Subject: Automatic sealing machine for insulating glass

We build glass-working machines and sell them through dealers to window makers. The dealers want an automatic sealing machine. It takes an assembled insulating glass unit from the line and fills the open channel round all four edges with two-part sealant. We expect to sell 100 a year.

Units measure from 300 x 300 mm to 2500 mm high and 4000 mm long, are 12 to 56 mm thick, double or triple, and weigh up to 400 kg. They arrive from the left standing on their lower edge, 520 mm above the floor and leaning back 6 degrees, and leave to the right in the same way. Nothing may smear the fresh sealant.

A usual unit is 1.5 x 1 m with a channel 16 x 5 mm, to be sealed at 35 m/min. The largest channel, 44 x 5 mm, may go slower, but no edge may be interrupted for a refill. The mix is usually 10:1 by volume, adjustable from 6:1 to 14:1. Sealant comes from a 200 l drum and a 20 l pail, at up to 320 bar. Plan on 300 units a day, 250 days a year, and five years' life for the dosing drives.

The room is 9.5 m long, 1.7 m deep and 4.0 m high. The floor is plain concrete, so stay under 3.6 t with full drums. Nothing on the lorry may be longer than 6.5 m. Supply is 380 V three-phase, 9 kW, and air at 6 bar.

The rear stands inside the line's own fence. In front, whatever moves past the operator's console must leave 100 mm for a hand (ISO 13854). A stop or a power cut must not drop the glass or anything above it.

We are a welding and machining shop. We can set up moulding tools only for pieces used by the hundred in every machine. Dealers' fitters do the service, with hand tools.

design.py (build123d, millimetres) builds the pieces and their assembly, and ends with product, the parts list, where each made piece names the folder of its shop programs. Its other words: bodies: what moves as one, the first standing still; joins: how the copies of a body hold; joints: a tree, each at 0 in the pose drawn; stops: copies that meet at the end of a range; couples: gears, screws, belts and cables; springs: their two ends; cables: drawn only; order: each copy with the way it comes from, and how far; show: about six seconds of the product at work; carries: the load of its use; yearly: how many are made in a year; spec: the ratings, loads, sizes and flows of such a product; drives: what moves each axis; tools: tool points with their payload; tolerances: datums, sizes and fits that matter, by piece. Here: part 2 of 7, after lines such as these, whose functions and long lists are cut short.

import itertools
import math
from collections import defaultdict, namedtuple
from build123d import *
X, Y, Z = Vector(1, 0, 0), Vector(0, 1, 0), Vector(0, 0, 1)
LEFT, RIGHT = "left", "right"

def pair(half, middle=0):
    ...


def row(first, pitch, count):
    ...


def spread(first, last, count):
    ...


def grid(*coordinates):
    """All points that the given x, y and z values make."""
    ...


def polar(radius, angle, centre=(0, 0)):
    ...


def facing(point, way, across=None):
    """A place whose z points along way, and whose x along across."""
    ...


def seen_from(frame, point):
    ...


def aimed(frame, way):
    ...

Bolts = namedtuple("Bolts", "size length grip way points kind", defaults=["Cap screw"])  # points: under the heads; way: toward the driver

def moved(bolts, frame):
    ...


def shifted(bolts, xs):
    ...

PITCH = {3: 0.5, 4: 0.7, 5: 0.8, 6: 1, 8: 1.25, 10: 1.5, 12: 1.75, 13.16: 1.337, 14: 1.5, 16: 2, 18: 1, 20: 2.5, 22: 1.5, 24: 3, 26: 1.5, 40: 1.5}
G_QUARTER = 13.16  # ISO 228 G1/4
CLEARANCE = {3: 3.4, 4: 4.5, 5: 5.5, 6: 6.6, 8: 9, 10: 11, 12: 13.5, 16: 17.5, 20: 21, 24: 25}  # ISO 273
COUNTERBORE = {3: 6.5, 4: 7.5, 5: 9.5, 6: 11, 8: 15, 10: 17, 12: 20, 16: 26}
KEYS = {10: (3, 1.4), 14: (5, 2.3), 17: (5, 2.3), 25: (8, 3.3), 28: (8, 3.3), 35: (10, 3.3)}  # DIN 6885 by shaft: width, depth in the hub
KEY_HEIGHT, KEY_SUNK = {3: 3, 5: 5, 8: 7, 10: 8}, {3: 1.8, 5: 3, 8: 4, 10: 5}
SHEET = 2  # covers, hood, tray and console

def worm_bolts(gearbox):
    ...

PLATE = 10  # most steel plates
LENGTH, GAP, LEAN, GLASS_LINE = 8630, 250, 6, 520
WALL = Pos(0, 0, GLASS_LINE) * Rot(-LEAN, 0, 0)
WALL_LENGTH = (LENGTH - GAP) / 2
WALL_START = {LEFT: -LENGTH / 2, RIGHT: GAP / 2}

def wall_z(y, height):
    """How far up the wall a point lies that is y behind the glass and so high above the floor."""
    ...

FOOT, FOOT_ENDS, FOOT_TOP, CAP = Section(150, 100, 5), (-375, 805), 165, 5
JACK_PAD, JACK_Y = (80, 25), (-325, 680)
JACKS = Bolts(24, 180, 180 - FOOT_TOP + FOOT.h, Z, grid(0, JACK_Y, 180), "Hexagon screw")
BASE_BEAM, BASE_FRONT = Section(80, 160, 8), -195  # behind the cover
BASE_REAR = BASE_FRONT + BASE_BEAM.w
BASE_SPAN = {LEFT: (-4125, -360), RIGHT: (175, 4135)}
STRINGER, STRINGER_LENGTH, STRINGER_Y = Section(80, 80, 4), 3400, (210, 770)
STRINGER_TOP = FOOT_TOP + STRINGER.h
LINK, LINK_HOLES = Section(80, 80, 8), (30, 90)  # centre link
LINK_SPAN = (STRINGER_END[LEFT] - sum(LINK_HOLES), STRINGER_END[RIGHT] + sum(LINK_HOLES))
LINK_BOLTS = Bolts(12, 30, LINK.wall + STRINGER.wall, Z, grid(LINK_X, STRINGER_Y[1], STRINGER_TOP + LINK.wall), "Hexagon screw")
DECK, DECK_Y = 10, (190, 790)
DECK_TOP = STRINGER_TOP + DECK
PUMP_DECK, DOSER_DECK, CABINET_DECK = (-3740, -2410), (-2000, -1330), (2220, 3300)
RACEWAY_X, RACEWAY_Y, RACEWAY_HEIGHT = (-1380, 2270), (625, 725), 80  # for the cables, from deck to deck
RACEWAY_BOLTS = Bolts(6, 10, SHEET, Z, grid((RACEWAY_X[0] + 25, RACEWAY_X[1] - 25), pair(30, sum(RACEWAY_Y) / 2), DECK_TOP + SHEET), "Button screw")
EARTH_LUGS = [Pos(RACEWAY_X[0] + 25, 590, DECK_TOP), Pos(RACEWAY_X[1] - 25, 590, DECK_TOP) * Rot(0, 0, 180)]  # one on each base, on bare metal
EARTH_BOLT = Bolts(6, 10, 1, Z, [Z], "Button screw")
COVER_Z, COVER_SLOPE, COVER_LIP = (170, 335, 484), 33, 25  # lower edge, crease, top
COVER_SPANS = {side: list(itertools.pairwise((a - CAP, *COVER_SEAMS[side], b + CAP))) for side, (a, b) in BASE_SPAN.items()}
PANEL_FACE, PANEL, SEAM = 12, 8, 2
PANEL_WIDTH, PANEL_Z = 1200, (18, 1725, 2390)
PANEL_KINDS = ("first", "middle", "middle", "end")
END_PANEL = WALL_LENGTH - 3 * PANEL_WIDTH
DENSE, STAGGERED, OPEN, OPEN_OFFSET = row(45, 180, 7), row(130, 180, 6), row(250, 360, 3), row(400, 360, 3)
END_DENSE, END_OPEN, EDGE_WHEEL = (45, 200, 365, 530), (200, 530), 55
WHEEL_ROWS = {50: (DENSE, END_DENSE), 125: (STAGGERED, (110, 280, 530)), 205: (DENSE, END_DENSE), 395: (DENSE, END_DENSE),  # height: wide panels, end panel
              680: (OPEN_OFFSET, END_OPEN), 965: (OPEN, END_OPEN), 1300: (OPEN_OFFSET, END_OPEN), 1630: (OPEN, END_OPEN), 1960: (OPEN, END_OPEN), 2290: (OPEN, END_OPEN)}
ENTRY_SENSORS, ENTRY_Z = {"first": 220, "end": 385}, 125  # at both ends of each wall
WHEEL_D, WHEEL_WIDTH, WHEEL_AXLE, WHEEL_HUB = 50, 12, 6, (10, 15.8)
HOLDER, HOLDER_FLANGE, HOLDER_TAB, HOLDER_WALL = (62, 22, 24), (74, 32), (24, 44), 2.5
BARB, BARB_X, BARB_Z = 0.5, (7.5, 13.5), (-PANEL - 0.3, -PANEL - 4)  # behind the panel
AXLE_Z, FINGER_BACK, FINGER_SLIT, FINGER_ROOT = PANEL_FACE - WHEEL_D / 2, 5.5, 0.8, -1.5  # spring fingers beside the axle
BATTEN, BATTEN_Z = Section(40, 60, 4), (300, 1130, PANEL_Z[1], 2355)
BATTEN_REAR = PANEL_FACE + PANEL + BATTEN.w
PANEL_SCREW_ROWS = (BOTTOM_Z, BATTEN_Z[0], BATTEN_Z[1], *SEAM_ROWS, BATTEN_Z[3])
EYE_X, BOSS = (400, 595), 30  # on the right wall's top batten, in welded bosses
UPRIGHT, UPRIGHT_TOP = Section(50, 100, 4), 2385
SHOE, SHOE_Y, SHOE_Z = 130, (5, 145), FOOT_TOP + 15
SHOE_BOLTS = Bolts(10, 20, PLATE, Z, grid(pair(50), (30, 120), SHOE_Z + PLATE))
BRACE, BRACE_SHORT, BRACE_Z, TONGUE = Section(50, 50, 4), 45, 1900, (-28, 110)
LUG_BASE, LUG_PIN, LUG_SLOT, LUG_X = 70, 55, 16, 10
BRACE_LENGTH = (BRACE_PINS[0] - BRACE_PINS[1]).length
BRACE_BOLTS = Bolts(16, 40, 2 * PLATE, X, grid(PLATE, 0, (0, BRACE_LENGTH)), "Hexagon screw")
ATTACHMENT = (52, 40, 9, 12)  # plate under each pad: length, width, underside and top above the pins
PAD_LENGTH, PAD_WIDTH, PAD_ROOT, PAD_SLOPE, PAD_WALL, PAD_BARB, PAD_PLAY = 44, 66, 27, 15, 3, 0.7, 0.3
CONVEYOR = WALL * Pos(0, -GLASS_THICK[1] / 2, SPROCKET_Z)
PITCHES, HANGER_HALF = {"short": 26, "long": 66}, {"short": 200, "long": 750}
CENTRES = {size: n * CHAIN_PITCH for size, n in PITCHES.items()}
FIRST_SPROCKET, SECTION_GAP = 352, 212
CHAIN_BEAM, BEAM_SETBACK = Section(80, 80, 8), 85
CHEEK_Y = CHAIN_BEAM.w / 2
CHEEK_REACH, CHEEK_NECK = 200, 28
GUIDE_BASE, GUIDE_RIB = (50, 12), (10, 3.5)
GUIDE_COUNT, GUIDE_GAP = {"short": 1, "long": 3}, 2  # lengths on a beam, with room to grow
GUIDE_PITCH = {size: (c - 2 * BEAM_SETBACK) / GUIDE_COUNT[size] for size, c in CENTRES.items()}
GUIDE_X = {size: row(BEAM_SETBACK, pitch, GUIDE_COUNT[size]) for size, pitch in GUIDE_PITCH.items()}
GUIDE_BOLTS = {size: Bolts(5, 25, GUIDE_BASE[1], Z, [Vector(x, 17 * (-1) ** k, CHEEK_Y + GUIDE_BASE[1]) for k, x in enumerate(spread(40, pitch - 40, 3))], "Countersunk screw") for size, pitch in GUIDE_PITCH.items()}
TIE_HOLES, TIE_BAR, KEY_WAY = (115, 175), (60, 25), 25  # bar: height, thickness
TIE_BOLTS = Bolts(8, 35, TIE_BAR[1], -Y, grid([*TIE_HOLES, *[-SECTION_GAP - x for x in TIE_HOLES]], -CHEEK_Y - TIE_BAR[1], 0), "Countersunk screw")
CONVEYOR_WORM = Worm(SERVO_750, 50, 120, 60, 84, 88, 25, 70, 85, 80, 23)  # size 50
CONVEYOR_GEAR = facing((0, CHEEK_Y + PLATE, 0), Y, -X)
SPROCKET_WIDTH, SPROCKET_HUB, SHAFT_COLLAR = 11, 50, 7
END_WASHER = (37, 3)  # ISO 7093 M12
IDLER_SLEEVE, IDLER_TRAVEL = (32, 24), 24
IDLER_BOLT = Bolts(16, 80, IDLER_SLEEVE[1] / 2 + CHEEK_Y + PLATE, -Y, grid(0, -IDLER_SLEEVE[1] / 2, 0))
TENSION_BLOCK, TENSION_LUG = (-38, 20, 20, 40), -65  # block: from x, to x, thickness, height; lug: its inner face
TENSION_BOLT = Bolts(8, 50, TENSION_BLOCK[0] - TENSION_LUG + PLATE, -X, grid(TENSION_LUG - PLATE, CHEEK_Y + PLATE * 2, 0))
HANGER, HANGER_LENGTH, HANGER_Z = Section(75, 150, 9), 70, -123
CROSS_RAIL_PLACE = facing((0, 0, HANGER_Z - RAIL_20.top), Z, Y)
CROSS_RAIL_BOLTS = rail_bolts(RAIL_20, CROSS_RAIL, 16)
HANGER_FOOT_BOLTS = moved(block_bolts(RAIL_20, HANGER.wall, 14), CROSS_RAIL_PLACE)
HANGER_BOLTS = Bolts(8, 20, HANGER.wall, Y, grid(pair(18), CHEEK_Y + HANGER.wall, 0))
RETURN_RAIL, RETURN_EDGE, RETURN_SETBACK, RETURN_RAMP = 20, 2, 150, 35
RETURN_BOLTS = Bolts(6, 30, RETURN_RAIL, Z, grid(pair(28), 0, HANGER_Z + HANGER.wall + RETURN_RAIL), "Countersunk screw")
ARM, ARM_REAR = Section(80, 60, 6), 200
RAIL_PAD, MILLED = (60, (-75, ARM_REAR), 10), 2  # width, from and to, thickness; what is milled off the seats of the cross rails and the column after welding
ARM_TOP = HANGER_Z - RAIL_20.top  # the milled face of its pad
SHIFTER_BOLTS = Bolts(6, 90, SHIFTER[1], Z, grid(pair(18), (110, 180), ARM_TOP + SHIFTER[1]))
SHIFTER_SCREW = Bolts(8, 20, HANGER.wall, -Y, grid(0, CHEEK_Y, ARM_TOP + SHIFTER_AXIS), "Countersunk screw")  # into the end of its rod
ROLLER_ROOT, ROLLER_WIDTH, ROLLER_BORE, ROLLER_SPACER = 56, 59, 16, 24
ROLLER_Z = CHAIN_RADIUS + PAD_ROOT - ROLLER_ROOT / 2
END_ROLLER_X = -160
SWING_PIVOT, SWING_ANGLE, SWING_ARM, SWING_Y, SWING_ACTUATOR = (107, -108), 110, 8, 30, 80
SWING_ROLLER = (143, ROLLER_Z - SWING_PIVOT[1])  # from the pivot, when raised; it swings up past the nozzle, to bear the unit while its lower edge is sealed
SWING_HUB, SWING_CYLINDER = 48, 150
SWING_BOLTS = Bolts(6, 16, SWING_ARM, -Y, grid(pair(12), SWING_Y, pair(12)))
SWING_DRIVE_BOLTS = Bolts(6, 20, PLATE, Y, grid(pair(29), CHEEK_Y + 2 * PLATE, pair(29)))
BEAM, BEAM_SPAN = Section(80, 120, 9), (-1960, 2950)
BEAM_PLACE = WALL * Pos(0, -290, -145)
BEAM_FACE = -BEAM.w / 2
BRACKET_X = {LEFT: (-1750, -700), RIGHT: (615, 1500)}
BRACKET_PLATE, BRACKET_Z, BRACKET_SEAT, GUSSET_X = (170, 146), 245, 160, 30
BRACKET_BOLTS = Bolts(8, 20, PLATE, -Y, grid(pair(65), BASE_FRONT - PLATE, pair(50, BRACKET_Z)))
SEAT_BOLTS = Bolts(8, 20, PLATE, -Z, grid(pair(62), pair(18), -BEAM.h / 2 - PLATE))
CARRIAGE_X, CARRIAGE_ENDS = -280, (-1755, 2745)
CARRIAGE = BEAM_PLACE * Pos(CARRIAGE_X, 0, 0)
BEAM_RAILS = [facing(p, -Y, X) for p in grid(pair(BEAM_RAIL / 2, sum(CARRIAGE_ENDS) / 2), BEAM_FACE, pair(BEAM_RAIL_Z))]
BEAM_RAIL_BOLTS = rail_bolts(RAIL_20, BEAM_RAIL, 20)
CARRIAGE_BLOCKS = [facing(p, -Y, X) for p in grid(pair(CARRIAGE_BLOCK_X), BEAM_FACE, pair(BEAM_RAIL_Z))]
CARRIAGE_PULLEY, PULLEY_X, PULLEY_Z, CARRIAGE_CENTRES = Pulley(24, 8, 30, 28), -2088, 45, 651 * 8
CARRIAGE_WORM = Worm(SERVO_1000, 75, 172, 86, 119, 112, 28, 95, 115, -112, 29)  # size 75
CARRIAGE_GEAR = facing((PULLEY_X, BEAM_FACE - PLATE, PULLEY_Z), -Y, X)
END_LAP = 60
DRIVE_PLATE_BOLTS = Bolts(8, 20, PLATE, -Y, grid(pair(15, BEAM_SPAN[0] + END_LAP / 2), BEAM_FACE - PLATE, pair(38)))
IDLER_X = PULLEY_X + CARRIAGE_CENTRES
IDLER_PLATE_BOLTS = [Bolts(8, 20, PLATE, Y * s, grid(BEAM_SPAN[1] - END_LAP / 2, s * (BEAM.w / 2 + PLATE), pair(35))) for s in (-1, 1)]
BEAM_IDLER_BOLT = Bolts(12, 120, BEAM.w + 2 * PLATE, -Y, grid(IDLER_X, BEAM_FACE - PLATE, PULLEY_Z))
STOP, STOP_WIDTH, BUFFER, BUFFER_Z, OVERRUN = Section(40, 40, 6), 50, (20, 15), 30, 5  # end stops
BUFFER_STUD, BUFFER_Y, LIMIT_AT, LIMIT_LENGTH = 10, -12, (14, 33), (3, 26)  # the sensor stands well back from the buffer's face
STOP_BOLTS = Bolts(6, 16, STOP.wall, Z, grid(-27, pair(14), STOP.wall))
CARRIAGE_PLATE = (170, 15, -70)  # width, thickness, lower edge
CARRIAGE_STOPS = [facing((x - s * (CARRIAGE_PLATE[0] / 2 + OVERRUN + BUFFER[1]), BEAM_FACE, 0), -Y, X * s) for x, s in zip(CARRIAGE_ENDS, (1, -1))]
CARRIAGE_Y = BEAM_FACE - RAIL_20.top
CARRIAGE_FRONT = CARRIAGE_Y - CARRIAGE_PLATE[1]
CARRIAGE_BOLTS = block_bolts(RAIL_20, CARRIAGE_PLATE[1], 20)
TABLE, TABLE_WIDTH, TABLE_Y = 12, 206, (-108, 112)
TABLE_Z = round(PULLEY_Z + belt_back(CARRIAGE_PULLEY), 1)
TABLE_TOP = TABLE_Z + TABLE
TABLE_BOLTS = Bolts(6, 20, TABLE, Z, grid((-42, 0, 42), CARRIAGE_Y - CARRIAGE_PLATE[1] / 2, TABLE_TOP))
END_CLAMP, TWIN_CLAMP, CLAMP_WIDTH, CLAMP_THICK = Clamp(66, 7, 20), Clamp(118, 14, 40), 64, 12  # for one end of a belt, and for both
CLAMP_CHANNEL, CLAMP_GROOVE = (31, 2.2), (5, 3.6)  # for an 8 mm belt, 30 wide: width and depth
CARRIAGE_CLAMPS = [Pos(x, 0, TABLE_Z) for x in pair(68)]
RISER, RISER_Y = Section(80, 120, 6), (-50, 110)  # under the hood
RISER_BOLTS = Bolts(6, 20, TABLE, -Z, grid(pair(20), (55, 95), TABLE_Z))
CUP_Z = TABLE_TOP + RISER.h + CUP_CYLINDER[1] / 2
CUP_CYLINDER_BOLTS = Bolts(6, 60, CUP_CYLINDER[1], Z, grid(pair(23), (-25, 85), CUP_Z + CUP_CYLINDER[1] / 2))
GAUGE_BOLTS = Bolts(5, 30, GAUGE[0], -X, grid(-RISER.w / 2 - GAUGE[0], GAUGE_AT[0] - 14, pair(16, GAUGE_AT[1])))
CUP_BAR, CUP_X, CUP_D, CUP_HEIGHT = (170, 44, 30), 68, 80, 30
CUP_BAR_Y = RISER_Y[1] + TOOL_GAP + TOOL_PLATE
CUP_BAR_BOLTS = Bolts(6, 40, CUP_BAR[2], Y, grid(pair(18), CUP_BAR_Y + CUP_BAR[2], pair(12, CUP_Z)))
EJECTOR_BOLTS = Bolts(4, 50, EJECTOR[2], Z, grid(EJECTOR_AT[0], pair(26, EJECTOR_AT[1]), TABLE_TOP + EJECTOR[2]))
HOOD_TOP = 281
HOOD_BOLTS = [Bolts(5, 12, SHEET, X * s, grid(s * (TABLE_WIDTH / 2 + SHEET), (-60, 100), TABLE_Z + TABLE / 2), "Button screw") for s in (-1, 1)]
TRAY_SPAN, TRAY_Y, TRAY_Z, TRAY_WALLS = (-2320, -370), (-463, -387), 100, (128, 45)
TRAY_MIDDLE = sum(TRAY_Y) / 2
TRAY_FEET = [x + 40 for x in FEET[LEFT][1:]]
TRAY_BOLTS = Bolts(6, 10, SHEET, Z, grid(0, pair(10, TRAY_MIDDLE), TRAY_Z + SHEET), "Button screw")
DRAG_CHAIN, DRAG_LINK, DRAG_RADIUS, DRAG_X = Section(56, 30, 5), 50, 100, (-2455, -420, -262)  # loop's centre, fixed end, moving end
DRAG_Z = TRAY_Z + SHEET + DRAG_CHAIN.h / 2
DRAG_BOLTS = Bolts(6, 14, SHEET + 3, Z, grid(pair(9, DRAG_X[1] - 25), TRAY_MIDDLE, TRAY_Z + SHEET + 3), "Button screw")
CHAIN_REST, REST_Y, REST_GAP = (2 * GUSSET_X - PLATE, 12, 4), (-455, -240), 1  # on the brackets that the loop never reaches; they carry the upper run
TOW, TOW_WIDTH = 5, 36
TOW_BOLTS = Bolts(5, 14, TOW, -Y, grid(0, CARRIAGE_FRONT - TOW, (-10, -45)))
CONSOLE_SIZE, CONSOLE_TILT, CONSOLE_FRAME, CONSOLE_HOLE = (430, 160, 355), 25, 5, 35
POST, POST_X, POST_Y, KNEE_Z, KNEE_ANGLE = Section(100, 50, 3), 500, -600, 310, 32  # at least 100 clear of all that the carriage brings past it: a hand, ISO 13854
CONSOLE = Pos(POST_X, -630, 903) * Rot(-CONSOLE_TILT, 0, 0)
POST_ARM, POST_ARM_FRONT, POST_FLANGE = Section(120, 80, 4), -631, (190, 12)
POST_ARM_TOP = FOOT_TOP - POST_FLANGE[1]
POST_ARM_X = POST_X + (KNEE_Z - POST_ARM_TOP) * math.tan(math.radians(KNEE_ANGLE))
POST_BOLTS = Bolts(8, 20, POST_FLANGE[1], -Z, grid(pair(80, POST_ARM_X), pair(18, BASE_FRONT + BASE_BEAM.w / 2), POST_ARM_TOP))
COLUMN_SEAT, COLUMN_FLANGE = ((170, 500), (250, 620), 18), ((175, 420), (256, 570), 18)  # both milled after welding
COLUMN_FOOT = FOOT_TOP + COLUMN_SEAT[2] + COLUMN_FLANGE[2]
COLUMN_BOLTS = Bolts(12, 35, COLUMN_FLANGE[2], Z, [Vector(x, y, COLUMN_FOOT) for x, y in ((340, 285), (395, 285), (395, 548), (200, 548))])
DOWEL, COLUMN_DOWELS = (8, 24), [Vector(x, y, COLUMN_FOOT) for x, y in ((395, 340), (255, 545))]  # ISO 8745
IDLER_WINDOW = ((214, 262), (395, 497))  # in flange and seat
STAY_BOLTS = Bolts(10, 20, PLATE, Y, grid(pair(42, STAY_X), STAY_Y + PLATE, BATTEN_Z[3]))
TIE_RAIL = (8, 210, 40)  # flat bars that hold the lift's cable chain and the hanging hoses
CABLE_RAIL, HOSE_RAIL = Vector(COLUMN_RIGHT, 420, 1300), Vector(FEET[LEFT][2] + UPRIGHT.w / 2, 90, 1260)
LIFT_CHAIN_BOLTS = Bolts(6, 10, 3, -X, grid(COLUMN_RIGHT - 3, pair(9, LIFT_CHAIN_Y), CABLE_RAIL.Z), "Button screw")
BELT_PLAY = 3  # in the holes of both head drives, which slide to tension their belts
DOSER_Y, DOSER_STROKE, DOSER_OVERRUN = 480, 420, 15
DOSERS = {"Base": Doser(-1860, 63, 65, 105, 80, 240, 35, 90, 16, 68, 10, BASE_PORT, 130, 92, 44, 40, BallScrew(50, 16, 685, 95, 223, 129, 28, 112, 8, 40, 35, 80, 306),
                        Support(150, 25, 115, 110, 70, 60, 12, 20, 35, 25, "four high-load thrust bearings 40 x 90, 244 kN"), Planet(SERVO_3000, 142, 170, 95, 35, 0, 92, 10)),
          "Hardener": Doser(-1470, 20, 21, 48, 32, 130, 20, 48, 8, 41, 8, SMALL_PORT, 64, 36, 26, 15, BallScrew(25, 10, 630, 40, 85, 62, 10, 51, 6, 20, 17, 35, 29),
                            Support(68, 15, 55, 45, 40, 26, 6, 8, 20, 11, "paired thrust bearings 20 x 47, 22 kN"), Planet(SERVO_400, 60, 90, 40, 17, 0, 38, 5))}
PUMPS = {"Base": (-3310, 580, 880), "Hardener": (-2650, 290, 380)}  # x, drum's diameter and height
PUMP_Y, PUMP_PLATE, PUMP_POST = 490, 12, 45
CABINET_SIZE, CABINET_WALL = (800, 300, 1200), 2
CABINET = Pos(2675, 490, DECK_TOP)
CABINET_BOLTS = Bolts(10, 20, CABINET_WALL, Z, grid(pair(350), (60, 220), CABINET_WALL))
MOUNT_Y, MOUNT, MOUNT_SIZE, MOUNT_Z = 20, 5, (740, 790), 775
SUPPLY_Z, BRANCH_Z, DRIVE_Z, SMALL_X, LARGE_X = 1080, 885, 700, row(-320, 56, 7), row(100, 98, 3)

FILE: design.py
DEVICES = {"Breakers": ((160, 90, 75), [-250], SUPPLY_Z), "Contactor": ((60, 90, 95), [-125, -60], SUPPLY_Z), "Safety relay": ((25, 100, 115), [-5], SUPPLY_Z),  # width, height, depth; x; z
           "Power supply": ((60, 125, 115), [55], SUPPLY_Z), "Motion controller": ((220, 110, 95), [215], SUPPLY_Z),
           "Small breaker": ((54, 90, 75), SMALL_X, BRANCH_Z), "Large breaker": ((54, 90, 75), LARGE_X, BRANCH_Z),
           "Shift drive": ((30, 90, 75), [(a + b) / 2 for a, b in itertools.pairwise(LARGE_X)], BRANCH_Z),
           "Small drive": ((48, 170, 160), SMALL_X, DRIVE_Z), "Large drive": ((85, 190, 180), LARGE_X, DRIVE_Z), "Terminal strip": ((600, 50, 50), [0], 470)}
FUSES_X = 45  # the 24 V fuse terminals, along the terminal strip
DUCT_Z, DUCT = (975, 555), (640, 40, 60)
DUCT_BOLTS = Bolts(5, 10, 2, Y, grid(pair(290), MOUNT_Y + MOUNT + 2, 0), "Button screw")
TRANSFORMER = (360, 170, 300)
TRANSFORMER_BOLTS = Bolts(10, 20, CABINET_WALL + 5, Z, grid(pair(200, 60), (100, 210), CABINET_WALL + 5))
CABLE_SLOT = (pair(50, 185), (10, 90))  # in the cabinet's left side: y, z
FAN, FAN_Z, ISOLATOR, ISOLATOR_Z, MAINS_GLAND, MAINS_Z, REAR_STOP_Z, WALL_FLANGE = 120, 300, 50, 1000, 25, 120, 1110, 5
AIR_UNIT = Pos(3200, 560, DECK_TOP)
AIR_BOLTS = Bolts(6, 14, 4, Z, grid(pair(45), pair(90), 4), "Button screw")
DUMP_VALVE, DUMP_SIZE = Pos(3200, 305, DECK_TOP), (60, 110, 100)
DUMP_BOLTS = Bolts(6, 14, 4, Z, grid(pair(40), pair(45), 4), "Button screw")


# ================================================================ sketches and features
def outline(plane, points, radius=0):
    """A polygon with round corners; a third number of a point is that corner's own radius."""
    with BuildSketch(plane) as sketch:
        Polygon(*[p[:2] for p in points], align=None)
        for u, v, r in [(*p, radius)[:3] for p in points]:
            if r:
                fillet(sketch.vertices().sort_by_distance((u, v, 0))[0], r)
    return sketch.sketch


def rectangle(plane, us, vs, radius=0):
    return outline(plane, [(us[0], vs[0]), (us[1], vs[0]), (us[1], vs[1]), (us[0], vs[1])], radius)


def hollow(plane, section, centre=(0, 0)):
    """A cold-formed hollow section, EN 10219."""
    with BuildSketch(plane) as sketch:
        with Locations(centre):
            RectangleRounded(section.w, section.h, 2 * section.wall)
            RectangleRounded(section.w - 2 * section.wall, section.h - 2 * section.wall, section.wall, mode=Mode.SUBTRACT)
    return sketch.sketch


def angle_section(plane, corner, u, v, wall):
    """An angle whose legs run u and v from its corner."""
    du, dv = math.copysign(wall, u), math.copysign(wall, v)
    return outline(plane, [(corner[0] + a, corner[1] + b) for a, b in ((0, 0), (u, 0), (u, dv), (du, dv), (du, v), (0, v))])


def folded(plane, middle, thickness, radius=0):
    """The section of a sheet that is bent along a middle line; its inner radius is one thickness, unless one is given."""
    points, radius = [Vector(*p) for p in middle], radius or thickness
    ways = [(b - a).normalized() for a, b in zip(points, points[1:])]
    sides = ([], [])
    for p, before, after in zip(points, ways[:1] + ways, ways + ways[-1:]):
        mitre, turn = Z.cross(before + after) / (1 + before.dot(after)), before.cross(after).Z
        for side, s in zip(sides, (1, -1)):
            q = p + mitre * (s * thickness / 2)
            side.append((q.X, q.Y, 0 if abs(turn) < 1e-9 else radius if turn * s > 0 else radius + thickness))
    return outline(plane, sides[0] + sides[1][::-1])


def lathed(profile):
    """Half the section of a round piece from (diameter, z) points; a third number chamfers that corner."""
    points, corners = [Vector(p[0] / 2, p[1]) for p in profile], []
    for k, (p, given) in enumerate(zip(points, profile)):
        neighbours = (points[k - 1], points[(k + 1) % len(points)])
        corners += [p + (q - p).normalized() * given[2] for q in neighbours] if len(given) > 2 else [p]
    return outline(Plane.XZ, [(p.X, p.Y) for p in corners])


def front(y):
    """The x-z plane at y; what is extruded from it grows toward the viewer."""
    return Plane.XZ.offset(-y)


def side(x):
    return Plane.YZ.offset(x)


def level(z):
    return Plane.XY.offset(z)


def cuboid(xs, ys, zs, mode=Mode.ADD):
    with Locations((min(xs), min(ys), min(zs))):
        Box(*[abs(b - a) for a, b in (xs, ys, zs)], align=Align.MIN, mode=mode)


def boss(d, points, way, length, mode=Mode.ADD):
    with Locations(*[facing(p, way) for p in points]):
        Cylinder(d / 2, length, align=(Align.CENTER, Align.CENTER, Align.MIN), mode=mode)


def hole(d, points, way, depth):
    """Holes into a face that looks along way."""
    boss(d, points, -way, depth, Mode.SUBTRACT)


def countersink(d, points, way, depth=0):
    depth = depth or d / 2
    with Locations(*[facing(p, -way) for p in points]):
        Cone(d / 2, d / 2 - depth, depth, align=(Align.CENTER, Align.CENTER, Align.MIN), mode=Mode.SUBTRACT)


def lead_in(d, mouth, way):
    """The chamfer that takes an O-ring into its bore."""
    countersink(d + 2, [mouth], way, 2)


def hexagon(flats, z, height):
    with BuildSketch(level(z)) as sketch:
        RegularPolygon(flats / 2, 6, major_radius=False)
    extrude(sketch.sketch, amount=height)


def slot(plane, centres, travel, width, depth, rotation=0):
    with BuildSketch(plane) as sketch:
        with Locations(*centres):
            SlotCenterToCenter(travel, width, rotation)
    extrude(sketch.sketch, amount=depth, mode=Mode.SUBTRACT)


def core(size):
    return round((size - PITCH[size]) * 20) / 20


def blind_thread(size, points, way, depth):
    hole(size, points, way, depth)
    hole(core(size), points, way, depth + 2 * PITCH[size])


def seats(bolts):
    """Where the screws leave the work that they clamp."""
    return [p - bolts.way * bolts.grip for p in bolts.points]


def clear(bolts, sunk=0):
    """Clearance holes, with countersinks for countersunk screws, and counterbores if the heads are sunk."""
    hole(CLEARANCE[bolts.size], bolts.points, bolts.way, bolts.grip)
    if sunk:
        boss(COUNTERBORE[bolts.size], bolts.points, bolts.way, sunk, Mode.SUBTRACT)
    if bolts.kind == "Countersunk screw":
        countersink(2.24 * bolts.size, bolts.points, bolts.way)


def thread_depth(bolts):
    return math.ceil(bolts.length - bolts.grip + 1.5 * PITCH[bolts.size])


def adjustable(bolts, wall):
    """Wide holes in the wall that the nuts bear on."""
    hole(CLEARANCE[bolts.size] + BELT_PLAY, seats(bolts), -bolts.way, wall)


def tap(bolts, wall=0):
    """Tapped holes for the screws: through a wall, or blind."""
    if wall:
        hole(bolts.size, seats(bolts), bolts.way, wall)
    else:
        blind_thread(bolts.size, seats(bolts), bolts.way, thread_depth(bolts))


def keyed_bore(d, z0, z1):
    """A hub's bore along z, its keyway toward +x."""
    width, depth = KEYS[d]
    boss(d, [Z * z0], Z, z1 - z0, Mode.SUBTRACT)
    cuboid((0, d / 2 + depth), pair(width / 2), (z0, z1), Mode.SUBTRACT)


def keyseat(d, z, length):
    """A shaft's keyseat toward +x, its middle at z."""
    width = KEYS[d][0]
    slot(side(key_floor(d)), [(0, z)], length - width, width, width, 90)


def key_floor(d):
    return d / 2 - KEY_SUNK[KEYS[d][0]]


def key_top(d):
    return key_floor(d) + KEY_HEIGHT[KEYS[d][0]]


def fitted_key(d, z0, z1):
    """The key that a bought shaft comes with."""
    cuboid((0, key_top(d)), pair(KEYS[d][0] / 2), (z0, z1))


def mitre(point, way):
    """Saws off what lies behind the plane through point."""
    split(bisect_by=Plane(point, z_dir=way), keep=Keep.TOP)


def saw_level(frame, height):
    """Saws a leaning piece off level, so high above the floor."""
    mitre(seen_from(frame.inverse(), Z * height), aimed(frame.inverse(), Z))


# ================================================================ bases
def make_foot_tube():
    with BuildPart() as foot:
        extrude(hollow(front(FOOT_ENDS[1]), FOOT, (0, FOOT_TOP - FOOT.h / 2)), amount=FOOT_ENDS[1] - FOOT_ENDS[0])
        clear(JACKS)
    return foot.part


def make_tube_cap(section):
    with BuildPart() as cap:
        extrude(rectangle(Plane.XY, pair(section.w / 2 - 2), pair(section.h / 2 - 2), 2 * section.wall - 2), amount=CAP)
    return cap.part


def make_levelling_pad():
    with BuildPart() as pad:
        extrude(rectangle(Plane.XY, pair(JACK_PAD[0] / 2), pair(JACK_PAD[0] / 2), 5), amount=-JACK_PAD[1])
        hole(JACKS.size, [Vector()], Z, JACK_PAD[1])
    return pad.part


def make_base_beam(which):
    start, end = BASE_SPAN[which]
    with BuildPart() as beam:
        extrude(hollow(side(start), BASE_BEAM, (BASE_FRONT + BASE_BEAM.w / 2, FOOT_TOP + BASE_BEAM.h / 2)), amount=end - start)
        for bolts in [*[cover_bolts(*span) for span in COVER_SPANS[which]], shifted(BRACKET_BOLTS, BRACKET_X[which])] + [POST_BOLTS] * (which == RIGHT):
            tap(bolts, BASE_BEAM.wall)
    return beam.part


def make_stringer(linked=False):
    with BuildPart() as stringer:
        extrude(hollow(side(0), STRINGER, (0, STRINGER.h / 2)), amount=STRINGER_LENGTH)
        if linked:
            hole(CLEARANCE[LINK_BOLTS.size], grid(LINK_HOLES, 0, STRINGER.h), Z, STRINGER.wall)
    return stringer.part


def make_centre_link():
    with BuildPart() as link:
        extrude(angle_section(side(LINK_SPAN[0]), (STRINGER_Y[1] - LINK.w / 2, STRINGER_TOP), LINK.w, LINK.h, LINK.wall), amount=LINK_SPAN[1] - LINK_SPAN[0])
        clear(LINK_BOLTS)
    return link.part


def make_deck(span, all_bolts):
    with BuildPart() as deck:
        extrude(rectangle(level(STRINGER_TOP), span, DECK_Y, 10), amount=DECK)
        for bolts in all_bolts:
            tap(bolts, DECK)
    return deck.part


def make_pump_deck():
    return make_deck(PUMP_DECK, [moved(pump_bolts(drum), Pos(x, PUMP_Y, DECK_TOP)) for x, drum, _ in PUMPS.values()])


def make_doser_deck():
    return make_deck(DOSER_DECK, [RACEWAY_BOLTS, moved(EARTH_BOLT, EARTH_LUGS[0]), *[moved(anchor_bolts(d), Pos(d.x, DOSER_Y, DECK_TOP)) for d in DOSERS.values()]])


def make_cabinet_deck():
    return make_deck(CABINET_DECK, [RACEWAY_BOLTS, moved(EARTH_BOLT, EARTH_LUGS[1]), moved(CABINET_BOLTS, CABINET), moved(TRANSFORMER_BOLTS, CABINET), moved(AIR_BOLTS, AIR_UNIT), moved(DUMP_BOLTS, DUMP_VALVE)])


def make_column_seat():
    xs, ys, thickness = COLUMN_SEAT
    with BuildPart() as seat:
        extrude(rectangle(level(FOOT_TOP), xs, ys, 5), amount=thickness)
        extrude(rectangle(level(FOOT_TOP), *IDLER_WINDOW, 5), amount=thickness, mode=Mode.SUBTRACT)
        hole(DOWEL[0], COLUMN_DOWELS, Z, COLUMN_FOOT - FOOT_TOP)
        tap(COLUMN_BOLTS, thickness)
    return seat.part


def make_upright_seat():
    with BuildPart() as seat:
        extrude(rectangle(level(FOOT_TOP), pair(SHOE / 2), SHOE_Y, 5), amount=SHOE_Z - FOOT_TOP)
        tap(SHOE_BOLTS, SHOE_Z - FOOT_TOP)
    return seat.part


def make_conveyor_arm():
    with BuildPart() as arm:
        extrude(hollow(front(ARM_REAR), ARM, (0, ARM_TOP - RAIL_PAD[2] - ARM.h / 2)), amount=2 * ARM_REAR)
        mitre(seen_from(CONVEYOR.inverse(), Y * BASE_REAR), aimed(CONVEYOR.inverse(), Y))
    return arm.part


def make_rail_pad():
    """A base's four pads are milled into one plane, and drilled, after welding."""
    width, ys, thickness = RAIL_PAD
    with BuildPart() as pad:
        cuboid(pair(width / 2), ys, (ARM_TOP - thickness, ARM_TOP))
        tap(moved(CROSS_RAIL_BOLTS, CROSS_RAIL_PLACE), thickness)
        tap(SHIFTER_BOLTS, thickness)
    return pad.part


def make_tray_bracket():
    with BuildPart() as bracket:
        extrude(rectangle(level(TRAY_Z), pair(25), (TRAY_Y[0], FOOT_ENDS[0] - CAP), 2), amount=-PLATE)
        tap(TRAY_BOLTS, PLATE)
    return bracket.part


def make_raceway():
    with BuildPart() as raceway:
        cuboid(RACEWAY_X, RACEWAY_Y, (DECK_TOP, DECK_TOP + RACEWAY_HEIGHT))
        cuboid(RACEWAY_X, (RACEWAY_Y[0] + SHEET, RACEWAY_Y[1] - SHEET), (DECK_TOP + SHEET, DECK_TOP + RACEWAY_HEIGHT), Mode.SUBTRACT)
        clear(RACEWAY_BOLTS)
    return raceway.part


def cover_bolts(start, end):
    return Bolts(6, 10, SHEET, -Y, grid(spread(start + 30, end - 30, 3), BASE_FRONT - SHEET, (205, 295)), "Button screw")


def make_base_cover(which, k):
    (start, end), (low, crease, top), y = COVER_SPANS[which][k], COVER_Z, BASE_FRONT - SHEET / 2
    ridge = y + (top - crease) * math.tan(math.radians(COVER_SLOPE))
    with BuildPart() as cover:
        extrude(folded(side(0.1), [(y, low), (y, crease), (ridge, top), (ridge + COVER_LIP, top)], SHEET), amount=end - start - 0.2)
        for x in [x - start for x in BRACKET_X[which] if start < x < end]:  # notches, so that it lifts off over the beam's brackets
            extrude(rectangle(front(BASE_FRONT), pair(BRACKET_PLATE[0] / 2 + 3, x), (FOOT_TOP - 5, BRACKET_Z + BRACKET_PLATE[1] / 2 + 3), 5), amount=SHEET, mode=Mode.SUBTRACT)
        clear(cover_bolts(0, end - start))
    return cover.part


# ================================================================ walls
def panel_width(kind):
    return END_PANEL if kind == "end" else PANEL_WIDTH


def panel_bolts(kind, heights):
    columns = spread(40, panel_width(kind) - 40, 2 if kind == "end" else 3)
    return Bolts(4, 16, PANEL, -Y, grid(columns, PANEL_FACE, heights), "Countersunk screw")


def tier_rows(heights, upper):
    return [z for z in heights if (z > PANEL_Z[1]) == upper]


def wheel_spots(kind, upper):
    spots = []
    for z in tier_rows(WHEEL_ROWS, upper):
        wide, end = WHEEL_ROWS[z]
        xs = end if kind == "end" else [EDGE_WHEEL, *wide] if kind == "first" and wide in (OPEN, OPEN_OFFSET) else wide
        spots += [(x, z) for x in xs]
    return spots


def make_panel(kind, upper):
    xs = (0 if kind == "first" else SEAM / 2, panel_width(kind) - (0 if kind == "end" else SEAM / 2))
    zs = (PANEL_Z[1] + SEAM / 2, PANEL_Z[2]) if upper else (PANEL_Z[0], PANEL_Z[1] - SEAM / 2)
    with BuildPart() as panel:
        extrude(rectangle(front(PANEL_FACE), xs, zs), amount=-PANEL)
        slot(front(PANEL_FACE), wheel_spots(kind, upper), HOLDER[0] - HOLDER[1], HOLDER[1], -PANEL)
        clear(panel_bolts(kind, tier_rows(PANEL_SCREW_ROWS, upper)))
        if kind in ENTRY_SENSORS and not upper:
            hole(18, grid(ENTRY_SENSORS[kind], PANEL_FACE, ENTRY_Z), -Y, PANEL)  # M18 x 1
    return panel.part


def axle_notch():
    """The wheel's axle snaps past its throat."""
    with BuildSketch(Plane.XZ) as notch:
        with Locations((0, AXLE_Z)):
            Circle(WHEEL_AXLE / 2)
            Trapezoid(WHEEL_AXLE + 1.6, 20, 86.5, align=(Align.CENTER, Align.MAX), rotation=180)
    return notch.sketch


def finger_slits(y):
    """They free the two sides of the throat as fingers, and leave the axle's seat solid."""
    outer = FINGER_BACK + FINGER_SLIT
    half = [(outer, AXLE_Z, 0.8), (outer, FINGER_ROOT, 0.3), (FINGER_BACK, FINGER_ROOT, 0.3), (FINGER_BACK, AXLE_Z + FINGER_SLIT, 0.3)]
    return outline(front(y), half + [(-x, z, r) for x, z, r in half[::-1]])


def make_holder_body():
    length, width, depth = HOLDER
    with BuildPart() as body:
        with BuildSketch():
            SlotOverall(*HOLDER_FLANGE)
            RectangleRounded(*HOLDER_TAB, 4)
        extrude(amount=HOLDER_WALL)
        with BuildSketch():
            SlotOverall(length - 0.1, width - 0.1)
        extrude(amount=-3)
        with BuildSketch(level(-3)):
            SlotOverall(length - 0.1, width - 0.1)
        extrude(amount=depth - 3, dir=-Z, taper=3)
        top, foot = BARB_Z
        half = [(width / 2 + BARB, top), (width / 2 + BARB, top - 0.5), (width / 2 - 1, foot)]
        for x in (BARB_X[0], -BARB_X[1]):
            extrude(outline(side(x), half + [(-y, z) for y, z in half[::-1]]), amount=BARB_X[1] - BARB_X[0])
    return body.part


def make_wheel_holder():
    (length, width, depth), body = HOLDER, make_holder_body()
    with BuildPart() as holder:
        add(body)
        with BuildSketch(level(-depth)):  # the wheel's room
            SlotOverall(length - 2 * HOLDER_WALL - 1, width - 2 * HOLDER_WALL - 1)
        extrude(amount=depth + HOLDER_WALL, taper=-1, mode=Mode.SUBTRACT)
        extrude(axle_notch(), amount=width / 2 + 1, both=True, mode=Mode.SUBTRACT)
        extrude(finger_slits(0), amount=width / 2 + 1, both=True, mode=Mode.SUBTRACT)
    return holder.part


BOSSES = [*[Pos(x, BATTEN_REAR - BATTEN.w / 2, BATTEN.h / 2) for x in EYE_X], *[facing((p.X - WALL_START[RIGHT], BATTEN_REAR, 0), Y, X) for p in STAY_BOLTS.points]]


def make_batten(z, rows, top=False, section=BATTEN):
    with BuildPart() as batten:
        extrude(hollow(side(CAP), section, (BATTEN_REAR - section.w / 2, 0)), amount=WALL_LENGTH - 2 * CAP)
        for k, kind in enumerate(PANEL_KINDS):
            tap(shifted(panel_bolts(kind, [r - z for r in rows]), [k * PANEL_WIDTH]), section.wall)
        if top:
            for place in BOSSES:
                hole(CLEARANCE[STAY_BOLTS.size], [place.position], aimed(place, Z), BATTEN.wall)
    return batten.part


def make_boss():
    with BuildPart() as pad:
        extrude(rectangle(Plane.XY, pair(BOSS / 2), pair(BOSS / 2), 4), amount=PLATE)
        hole(STAY_BOLTS.size, [Z * PLATE], Z, PLATE)
    return pad.part


def make_tie_rail():
    thickness, length, height = TIE_RAIL
    with BuildPart() as rail:
        extrude(rectangle(side(0), (0, length), pair(height / 2), 8), amount=thickness)
        tap(moved(LIFT_CHAIN_BOLTS, Pos(-CABLE_RAIL)), thickness)
    return rail.part


def make_upright():
    with BuildPart() as upright:
        extrude(hollow(level(UPRIGHT_TOP), UPRIGHT, (0, BATTEN_REAR + UPRIGHT.h / 2)), amount=-UPRIGHT_TOP - GLASS_LINE)
        saw_level(WALL, SHOE_Z + PLATE)
    return upright.part


def make_upright_shoe():
    with BuildPart() as shoe:
        extrude(rectangle(level(SHOE_Z), pair(SHOE / 2), SHOE_Y, 5), amount=PLATE)
        clear(SHOE_BOLTS)
    return shoe.part


def make_brace():
    with BuildPart() as brace:
        extrude(hollow(level(BRACE_SHORT), BRACE, (-PLATE - BRACE.w / 2, 0)), amount=BRACE_LENGTH - 2 * BRACE_SHORT)
    return brace.part


def make_brace_tongue():
    with BuildPart() as tongue:
        extrude(rectangle(side(0), pair(BRACE.h / 2), TONGUE, 15), amount=-PLATE)
        hole(CLEARANCE[BRACE_BOLTS.size], [Vector()], X, PLATE)
    return tongue.part


def make_brace_lug():
    with BuildPart() as lug:
        extrude(outline(side(0), [(-LUG_BASE / 2, 0), (LUG_BASE / 2, 0), (LUG_BASE / 2, LUG_PIN + 28, 20), (-LUG_BASE / 2, LUG_PIN + 28, 20)]), amount=PLATE)
        slot(side(0), [(0, LUG_PIN)], LUG_SLOT, CLEARANCE[BRACE_BOLTS.size], PLATE)  # sets the lean
    return lug.part


# ================================================================ conveyors
def hanger_xs(size):
    return pair(HANGER_HALF[size], CENTRES[size] / 2)


def make_conveyor_beam(size):
    with BuildPart() as beam:
        extrude(hollow(side(BEAM_SETBACK), CHAIN_BEAM), amount=CENTRES[size] - 2 * BEAM_SETBACK)
        for bolts in (shifted(GUIDE_BOLTS[size], GUIDE_X[size]), shifted(HANGER_BOLTS, hanger_xs(size))):
            tap(bolts, CHAIN_BEAM.wall)
        hole(TIE_BOLTS.size, grid([*TIE_HOLES, *[CENTRES[size] - x for x in TIE_HOLES]], -CHEEK_Y, 0), -Y, CHAIN_BEAM.wall)
    return beam.part


def make_chain_guide(size):
    base, rib, top = GUIDE_BASE[0] / 2, GUIDE_RIB[0] / 2, CHEEK_Y + GUIDE_BASE[1]
    half = [(base, CHEEK_Y), (base, top), (rib, top), (rib, top + GUIDE_RIB[1])]
    with BuildPart() as guide:
        extrude(outline(side(GUIDE_GAP / 2), half + [(-y, z) for y, z in half[::-1]]), amount=GUIDE_PITCH[size] - GUIDE_GAP)
        clear(GUIDE_BOLTS[size])
    return guide.part


def make_drive_cheek(gap=False):
    """Carries the gearbox; the one at the gap also carries the gap roller's actuator."""
    r, (x, z), pad = CONVEYOR_WORM.below - 2, SWING_PIVOT, 40
    lobe = [(30, -r), (x - pad, z - pad), (x + pad, z - pad), (x + pad, z + pad), (r, -10)] if gap else [(r, -r)]
    points = [(-CHEEK_REACH, -CHEEK_NECK), (-90, -CHEEK_NECK), (-r, -r), *lobe, (r, r), (-r, r), (-90, CHEEK_NECK), (-CHEEK_REACH, CHEEK_NECK)]
    with BuildPart() as cheek:
        extrude(outline(front(CHEEK_Y), points, 8), amount=-PLATE)
        hole(CONVEYOR_WORM.pilot + 0.5, [Y * CHEEK_Y], -Y, PLATE)
        clear(moved(worm_bolts(CONVEYOR_WORM), CONVEYOR_GEAR))
        if gap:
            hole(SWING_HUB + 2, grid(x, CHEEK_Y, z), -Y, PLATE)
            tap(moved(SWING_DRIVE_BOLTS, Pos(x, 0, z)), PLATE)
    return cheek.part


def make_idler_cheek(end=False):
    """Carries the idler in a slot; the first under each wall also carries an entry roller."""
    heel = TENSION_LUG - PLATE - 12
    nose = [(heel, CHEEK_NECK), (END_ROLLER_X + 10, ROLLER_Z + 22), (END_ROLLER_X - 22, ROLLER_Z + 22), (END_ROLLER_X - 22, ROLLER_Z - 15)] if end else [(heel, CHEEK_NECK)]
    with BuildPart() as cheek:
        extrude(outline(front(CHEEK_Y), [(heel, -CHEEK_NECK), (CHEEK_REACH, -CHEEK_NECK), (CHEEK_REACH, CHEEK_NECK), *nose], 8), amount=-PLATE)
        slot(front(CHEEK_Y), [(0, 0)], IDLER_TRAVEL, CLEARANCE[IDLER_BOLT.size], -PLATE)
        if end:
            hole(12, grid(END_ROLLER_X, CHEEK_Y, ROLLER_Z), -Y, PLATE)
    return cheek.part


def make_tension_lug():
    with BuildPart() as lug:
        extrude(rectangle(side(TENSION_LUG), (CHEEK_Y + PLATE, CHEEK_Y + 3.5 * PLATE), pair(18), 2), amount=-PLATE)
        clear(TENSION_BOLT)
    return lug.part


def make_tension_block():
    x0, x1, thickness, height = TENSION_BLOCK
    with BuildPart() as block:
        cuboid((x0, x1), (CHEEK_Y + PLATE, CHEEK_Y + PLATE + thickness), pair(height / 2))
        tap(IDLER_BOLT, thickness)
        blind_thread(TENSION_BOLT.size, seats(TENSION_BOLT), TENSION_BOLT.way, IDLER_TRAVEL)
    return block.part


def make_spacer(d, bore, length):
    with BuildPart() as spacer:
        revolve(lathed([(bore, 0), (d, 0, 0.5), (d, length, 0.5), (bore, length)]), Axis.Z)
    return spacer.part


def make_idler_spacer():
    return make_spacer(IDLER_SLEEVE[0], 16.5, CHEEK_Y - IDLER_SLEEVE[1] / 2)


def make_tie_bar():
    """Holds the short section in line with the long one; a key reaches the idler's screw through its slot."""
    height, thickness = TIE_BAR
    with BuildPart() as bar:
        extrude(rectangle(front(-CHEEK_Y), (-SECTION_GAP - CHEEK_REACH, CHEEK_REACH), pair(height / 2), 5), amount=thickness)
        slot(front(-CHEEK_Y), [(0, 0)], IDLER_TRAVEL, KEY_WAY, thickness)
        clear(TIE_BOLTS)
    return bar.part


def make_return_rail():
    """Carries the long chain's slack run in the V of its pads, clear over the hangers; both ends are ramps."""
    ends, top = (RETURN_SETBACK, CENTRES["long"] - RETURN_SETBACK), HANGER_Z + HANGER.wall + RETURN_RAIL
    with BuildPart() as rail:
        extrude(rectangle(side(ends[0]), pair(RETURN_RAIL / 2), (top - RETURN_RAIL, top), RETURN_EDGE), amount=ends[1] - ends[0])
        for x, s in zip(ends, (1, -1)):
            mitre((x, 0, top - RETURN_RAIL), aimed(Rot(0, s * (180 - RETURN_RAMP), 0), Z))
        clear(shifted(RETURN_BOLTS, hanger_xs("long")))
    return rail.part


def make_hanger():
    with BuildPart() as hanger:
        extrude(angle_section(side(-HANGER_LENGTH / 2), (CHEEK_Y + HANGER.wall, HANGER_Z), -HANGER.w, HANGER.h, HANGER.wall), amount=HANGER_LENGTH)
        clear(HANGER_FOOT_BOLTS)
        clear(HANGER_BOLTS)
        clear(SHIFTER_SCREW)
        tap(RETURN_BOLTS, HANGER.wall)
    return hanger.part


def shaft_stations(gearbox, seat):
    """Along a drive shaft: its wheel's end, both faces of the collar, the gearbox's far side."""
    return -2 - gearbox.collar - seat, -2 - gearbox.collar, -2, gearbox.thick + 2


def shaft_bolts(gearbox, seat):
    start, *_, end = shaft_stations(gearbox, seat)
    return [Bolts(12, 25, END_WASHER[1] + 0.5, Z * s, [Z * (z + s * END_WASHER[1])]) for z, s in ((start, -1), (end, 1))]


def shaft_keys(gearbox, seat):
    """Middle and length of the wheel's key and of the gearbox's."""
    start, shoulder, *_ = shaft_stations(gearbox, seat)
    return ((start + shoulder) / 2, 25), (gearbox.thick / 2, 50)


def make_drive_shaft(gearbox, seat):
    start, shoulder, collar, end = shaft_stations(gearbox, seat)
    d, big = gearbox.bore - 0.02, gearbox.bore + SHAFT_COLLAR
    with BuildPart() as shaft:
        revolve(lathed([(0, start + 0.5), (d, start + 0.5, 1), (d, shoulder), (big, shoulder, 0.5), (big, collar, 0.5), (d, collar), (d, end - 0.5, 1), (0, end - 0.5)]), Axis.Z)
        for bolts in shaft_bolts(gearbox, seat):
            tap(bolts)
        for z, length in shaft_keys(gearbox, seat):
            keyseat(gearbox.bore, z, length)
    return shaft.part


def make_v_pad():
    """Touches only the outer edges of the glass, and snaps over the chain's attachment."""
    rise = math.tan(math.radians(PAD_SLOPE))
    top, under = (lambda y: (y, PAD_ROOT + y * rise)), (lambda y: (y, PAD_ROOT - PAD_WALL + y * rise))
    leg, low, high = ATTACHMENT[1] / 2, ATTACHMENT[2], ATTACHMENT[3]
    inner, outer = pair(PAD_WALL, leg)
    half = [top(PAD_WIDTH / 2), under(PAD_WIDTH / 2), under(leg), (leg, high + PAD_WALL), (outer, high + PAD_WALL), (outer, low - 3), (leg + 0.5, low - 3), (leg - PAD_BARB, low - 0.8),
            (leg - PAD_BARB, low), (leg, low), (leg, high), (inner, high), under(inner), under(leg / 2), (leg / 2, high), (leg / 2 - PAD_WALL, high), under(leg / 2 - PAD_WALL)]
    with BuildPart() as pad:
        extrude(outline(side(0), [top(0), *half, under(0), *[(-y, z) for y, z in half[::-1]]]), amount=PAD_LENGTH / 2, both=True, taper=0.5)
    return pad.part


def make_v_roller():
    rim, half = ROLLER_ROOT + ROLLER_WIDTH * math.tan(math.radians(PAD_SLOPE)), ROLLER_WIDTH / 2
    with BuildPart() as roller:
        revolve(lathed([(ROLLER_BORE + 0.2, -half), (rim, -half), (ROLLER_ROOT + 0.5, -1), (ROLLER_ROOT + 0.5, 1), (rim, half), (ROLLER_BORE + 0.2, half)]), Axis.Z)
    return roller.part


def make_swing_arm():
    with BuildPart() as arm:
        with BuildSketch(front(SWING_Y)):
            SlotCenterPoint([c / 2 for c in SWING_ROLLER], SWING_ROLLER, SWING_HUB + 2)
        extrude(amount=-SWING_ARM)
        hole(12, grid(SWING_ROLLER[0], SWING_Y, SWING_ROLLER[1]), -Y, SWING_ARM)
        clear(SWING_BOLTS)
    return arm.part


# ================================================================ front beam and glass carriage
def make_bracket_plate():
    with BuildPart() as plate:
        extrude(rectangle(front(BASE_FRONT), pair(BRACKET_PLATE[0] / 2), pair(BRACKET_PLATE[1] / 2, BRACKET_Z), 5), amount=PLATE)
        clear(BRACKET_BOLTS)
    return plate.part


def make_bracket_gusset():
    near, far = [seen_from(BEAM_PLACE, (0, y, -BEAM.h / 2 - PLATE)) for y in (32, -32)]
    low, high = pair(BRACKET_PLATE[1] / 2 - 10, BRACKET_Z)
    y = BASE_FRONT - PLATE
    with BuildPart() as gusset:
        extrude(outline(side(-PLATE / 2), [(y, low), (y, high), (near.Y, near.Z), (far.Y, far.Z), (far.Y, high + 10), (y - 25, low)]), amount=PLATE)
    return gusset.part


def make_bracket_seat():
    with BuildPart() as seat:
        extrude(rectangle(level(-BEAM.h / 2), pair(BRACKET_SEAT / 2), pair(BEAM.w / 2 - 1), 5), amount=-PLATE)
        clear(SEAT_BOLTS)
    return seat.part


def make_chain_rest():
    """A flat bar with round edges, between a bracket's gussets."""
    (width, thickness, edge), top = CHAIN_REST, DRAG_Z + 2 * DRAG_RADIUS - DRAG_CHAIN.h / 2 - REST_GAP
    with BuildPart() as rest:
        extrude(rectangle(front(REST_Y[1]), pair(width / 2), (top - thickness, top), edge), amount=REST_Y[1] - REST_Y[0])
    return rest.part

def make_front_beam():
    """An extrusion with a groove along its face; the belt's lower run returns inside it."""
    y, z, groove = BEAM.w / 2, BEAM.h / 2, 4
    with BuildPart() as beam:
        extrude(outline(side(BEAM_SPAN[0]), [(-y, -z, 3), (y, -z, 3), (y, z, 3), (-y, z, 3), (-y, groove), (1.5 - y, groove), (1.5 - y, -groove), (-y, -groove)]), amount=BEAM_SPAN[1] - BEAM_SPAN[0])
        extrude(rectangle(side(BEAM_SPAN[0]), pair(y - BEAM.wall), pair(z - BEAM.wall), 4), amount=BEAM_SPAN[1] - BEAM_SPAN[0], mode=Mode.SUBTRACT)
        for bolts in (*[moved(BEAM_RAIL_BOLTS, rail) for rail in BEAM_RAILS], *[moved(STOP_BOLTS, stop) for stop in CARRIAGE_STOPS],
                      shifted(SEAT_BOLTS, BRACKET_X[LEFT] + BRACKET_X[RIGHT]), DRIVE_PLATE_BOLTS, *IDLER_PLATE_BOLTS):
            tap(bolts, BEAM.wall)
    return beam.part


def make_drive_plate():
    end, half, r = BEAM_SPAN[0] + END_LAP, BEAM.h / 2 - 4, 75
    points = [(end, -half), (end, half), (end - END_LAP, half), (PULLEY_X + r, PULLEY_Z + r), (PULLEY_X - r, PULLEY_Z + r), (PULLEY_X - r, PULLEY_Z - r), (PULLEY_X + r, -half)]
    with BuildPart() as plate:
        extrude(outline(front(BEAM_FACE), points, 6), amount=PLATE)
        hole(CARRIAGE_WORM.pilot + 0.5, grid(PULLEY_X, BEAM_FACE, PULLEY_Z), Y, PLATE)
        clear(moved(worm_bolts(CARRIAGE_WORM), CARRIAGE_GEAR))
        clear(DRIVE_PLATE_BOLTS)
    return plate.part


def make_idler_plate():
    start, half = BEAM_SPAN[1] - END_LAP, BEAM.h / 2 - 4
    with BuildPart() as plate:
        extrude(outline(front(BEAM_FACE), [(start, -half, 4), (IDLER_X, -half, 40), (IDLER_X + 58, 0, 40), (IDLER_X + 58, PULLEY_Z + 24, 30), (start, PULLEY_Z + 24, 4)]), amount=PLATE)
        slot(front(BEAM_FACE), [(p.X, p.Z) for p in IDLER_PLATE_BOLTS[0].points], 20, CLEARANCE[8], PLATE)  # tensions the belt
        clear(BEAM_IDLER_BOLT)
    return plate.part


def make_end_stop():
    with BuildPart() as stop:
        extrude(angle_section(front(STOP_WIDTH / 2), (0, 0), -STOP.w, STOP.h, STOP.wall), amount=STOP_WIDTH)
        clear(STOP_BOLTS)
        hole(6, grid(0, BUFFER_Y, BUFFER_Z), X, STOP.wall)
        hole(8, grid(0, *LIMIT_AT), X, STOP.wall)  # M8 x 1
    return stop.part


def make_carriage_plate():
    with BuildPart() as plate:
        cuboid(pair(CARRIAGE_PLATE[0] / 2), (CARRIAGE_FRONT, CARRIAGE_Y), (CARRIAGE_PLATE[2], TABLE_Z))
        for block in CARRIAGE_BLOCKS:
            clear(moved(CARRIAGE_BOLTS, block))
        tap(TABLE_BOLTS)
        tap(TOW_BOLTS, CARRIAGE_PLATE[1])
    return plate.part


def clamp_bolts(place, clamp=END_CLAMP):
    return moved(Bolts(6, 20, TABLE, Z, grid(pair(clamp.screws), pair(24), TABLE)), place)


def clamp_grooves(clamp):
    return row(-4 * (clamp.grooves - 1), 8, clamp.grooves)


def make_carriage_table():
    with BuildPart() as table:
        extrude(rectangle(level(TABLE_Z), pair(TABLE_WIDTH / 2), TABLE_Y), amount=TABLE)
        for bolts in (TABLE_BOLTS, RISER_BOLTS, *map(clamp_bolts, CARRIAGE_CLAMPS)):
            clear(bolts)
        slot(level(TABLE_Z), [(0, TABLE_Y[0])], 25, 20, TABLE, 90)  # cable way
        tap(EJECTOR_BOLTS, TABLE)
        for bolts in HOOD_BOLTS:
            tap(bolts)
    return table.part


def make_belt_clamp(size):
    """Its grooves take the teeth of an 8 mm belt, and its cheeks bear on the plate behind the belt's back."""
    (width, depth), (groove, deeper) = CLAMP_CHANNEL, CLAMP_GROOVE
    with BuildPart() as clamp:
        cuboid(pair(size.length / 2), pair(CLAMP_WIDTH / 2), (-CLAMP_THICK, 0))
        cuboid(pair(size.length / 2), pair(width / 2), (-depth, 0), Mode.SUBTRACT)
        slot(Plane.XY, [(x, 0) for x in clamp_grooves(size)], width, groove, -depth - deeper, 90)
        tap(clamp_bolts(Pos(), size), CLAMP_THICK)
    return clamp.part


def make_cup_riser():
    with BuildPart() as riser:
        extrude(hollow(front(RISER_Y[1]), RISER, (0, TABLE_TOP + RISER.h / 2)), amount=RISER_Y[1] - RISER_Y[0])
        tap(RISER_BOLTS, RISER.wall)
        tap(CUP_CYLINDER_BOLTS, RISER.wall)
        tap(GAUGE_BOLTS, RISER.wall)
    return riser.part


def make_cup_bar():
    with BuildPart() as bar:
        cuboid(pair(CUP_BAR[0] / 2), (CUP_BAR_Y, CUP_BAR_Y + CUP_BAR[2]), pair(CUP_BAR[1] / 2, CUP_Z))
        hole(G_QUARTER, grid(pair(CUP_X), CUP_BAR_Y, CUP_Z), -Y, CUP_BAR[2])
        clear(CUP_BAR_BOLTS)
    return bar.part


def make_hood():
    y, top = TABLE_Y[0] - SHEET / 2, HOOD_TOP - SHEET / 2
    with BuildPart() as hood:
        extrude(folded(side(-TABLE_WIDTH / 2), [(y, TABLE_Z), (y, top), (TABLE_Y[1], top)], SHEET), amount=TABLE_WIDTH)
    return hood.part


def make_hood_side():
    near, far = TABLE_Y[0] - SHEET, TABLE_Y[1]
    with BuildPart() as plate:
        extrude(outline(side(TABLE_WIDTH / 2), [(near, TABLE_Z), (far, TABLE_Z), (far, HOOD_TOP), (near, HOOD_TOP, 2 * SHEET)]), amount=SHEET)
        clear(HOOD_BOLTS[1])
    return plate.part


def make_tow_arm():
    """Reaches from the carriage to the moving end of the cable chain."""
    y, height = CARRIAGE_FRONT - TOW / 2, DRAG_Z + 2 * DRAG_RADIUS + DRAG_CHAIN.h / 2 + TOW / 2 + 0.3
    beam = seen_from(WALL.inverse(), BEAM_PLACE.position)
    knee = (y, wall_z(beam.Y + y, height) - beam.Z)
    with BuildPart() as arm:
        extrude(folded(side(-TOW_WIDTH / 2), [(y, 5), knee, polar(-54, LEAN, knee)], TOW), amount=TOW_WIDTH)
        clear(TOW_BOLTS)
        clear(moved(DRAG_BOLTS._replace(grip=TOW, points=grid(pair(9, CARRIAGE_X), TRAY_MIDDLE, height + TOW / 2)), CARRIAGE.inverse()))
    return arm.part


def make_cable_tray():
    near, far, z = TRAY_Y[0] + SHEET / 2, TRAY_Y[1] - SHEET / 2, TRAY_Z + SHEET / 2
    with BuildPart() as tray:
        extrude(folded(side(TRAY_SPAN[0]), [(near, TRAY_Z + TRAY_WALLS[0]), (near, z), (far, z), (far, TRAY_Z + TRAY_WALLS[1])], SHEET), amount=TRAY_SPAN[1] - TRAY_SPAN[0])
        clear(shifted(TRAY_BOLTS, TRAY_FEET))
        clear(DRAG_BOLTS)
    return tray.part


# ================================================================ console
CONSOLE_WAY = (POST_Y - CONSOLE.position.Y) / math.cos(math.radians(CONSOLE_TILT))
KNEE = Pos(POST_X, POST_Y, KNEE_Z) * Rot(0, -KNEE_ANGLE, 0)


def make_console_post():
    place = Pos(POST_X, POST_Y, KNEE_Z)
    with BuildPart() as post:
        extrude(hollow(level(-POST.w), POST), amount=CONSOLE.position.Z)
        mitre((0, 0, 0), aimed(Rot(0, -KNEE_ANGLE / 2, 0), Z))
        mitre(seen_from(place.inverse(), CONSOLE.position), aimed(CONSOLE, -Z))
    return post.part


def make_console_knee():
    with BuildPart() as knee:
        extrude(hollow(level(POST.w), POST), amount=-KNEE_Z - POST.w)
        mitre((0, 0, 0), aimed(Rot(0, KNEE_ANGLE / 2, 0), -Z))
        saw_level(KNEE, POST_ARM_TOP)
    return knee.part


def make_console_arm():
    with BuildPart() as arm:
        extrude(hollow(front(BASE_REAR), POST_ARM, (POST_ARM_X, POST_ARM_TOP - POST_ARM.h / 2)), amount=BASE_REAR - POST_ARM_FRONT)
        hole(36, grid(POST_ARM_X, POST_Y, POST_ARM_TOP), Z, POST_ARM.wall)  # cable way
    return arm.part
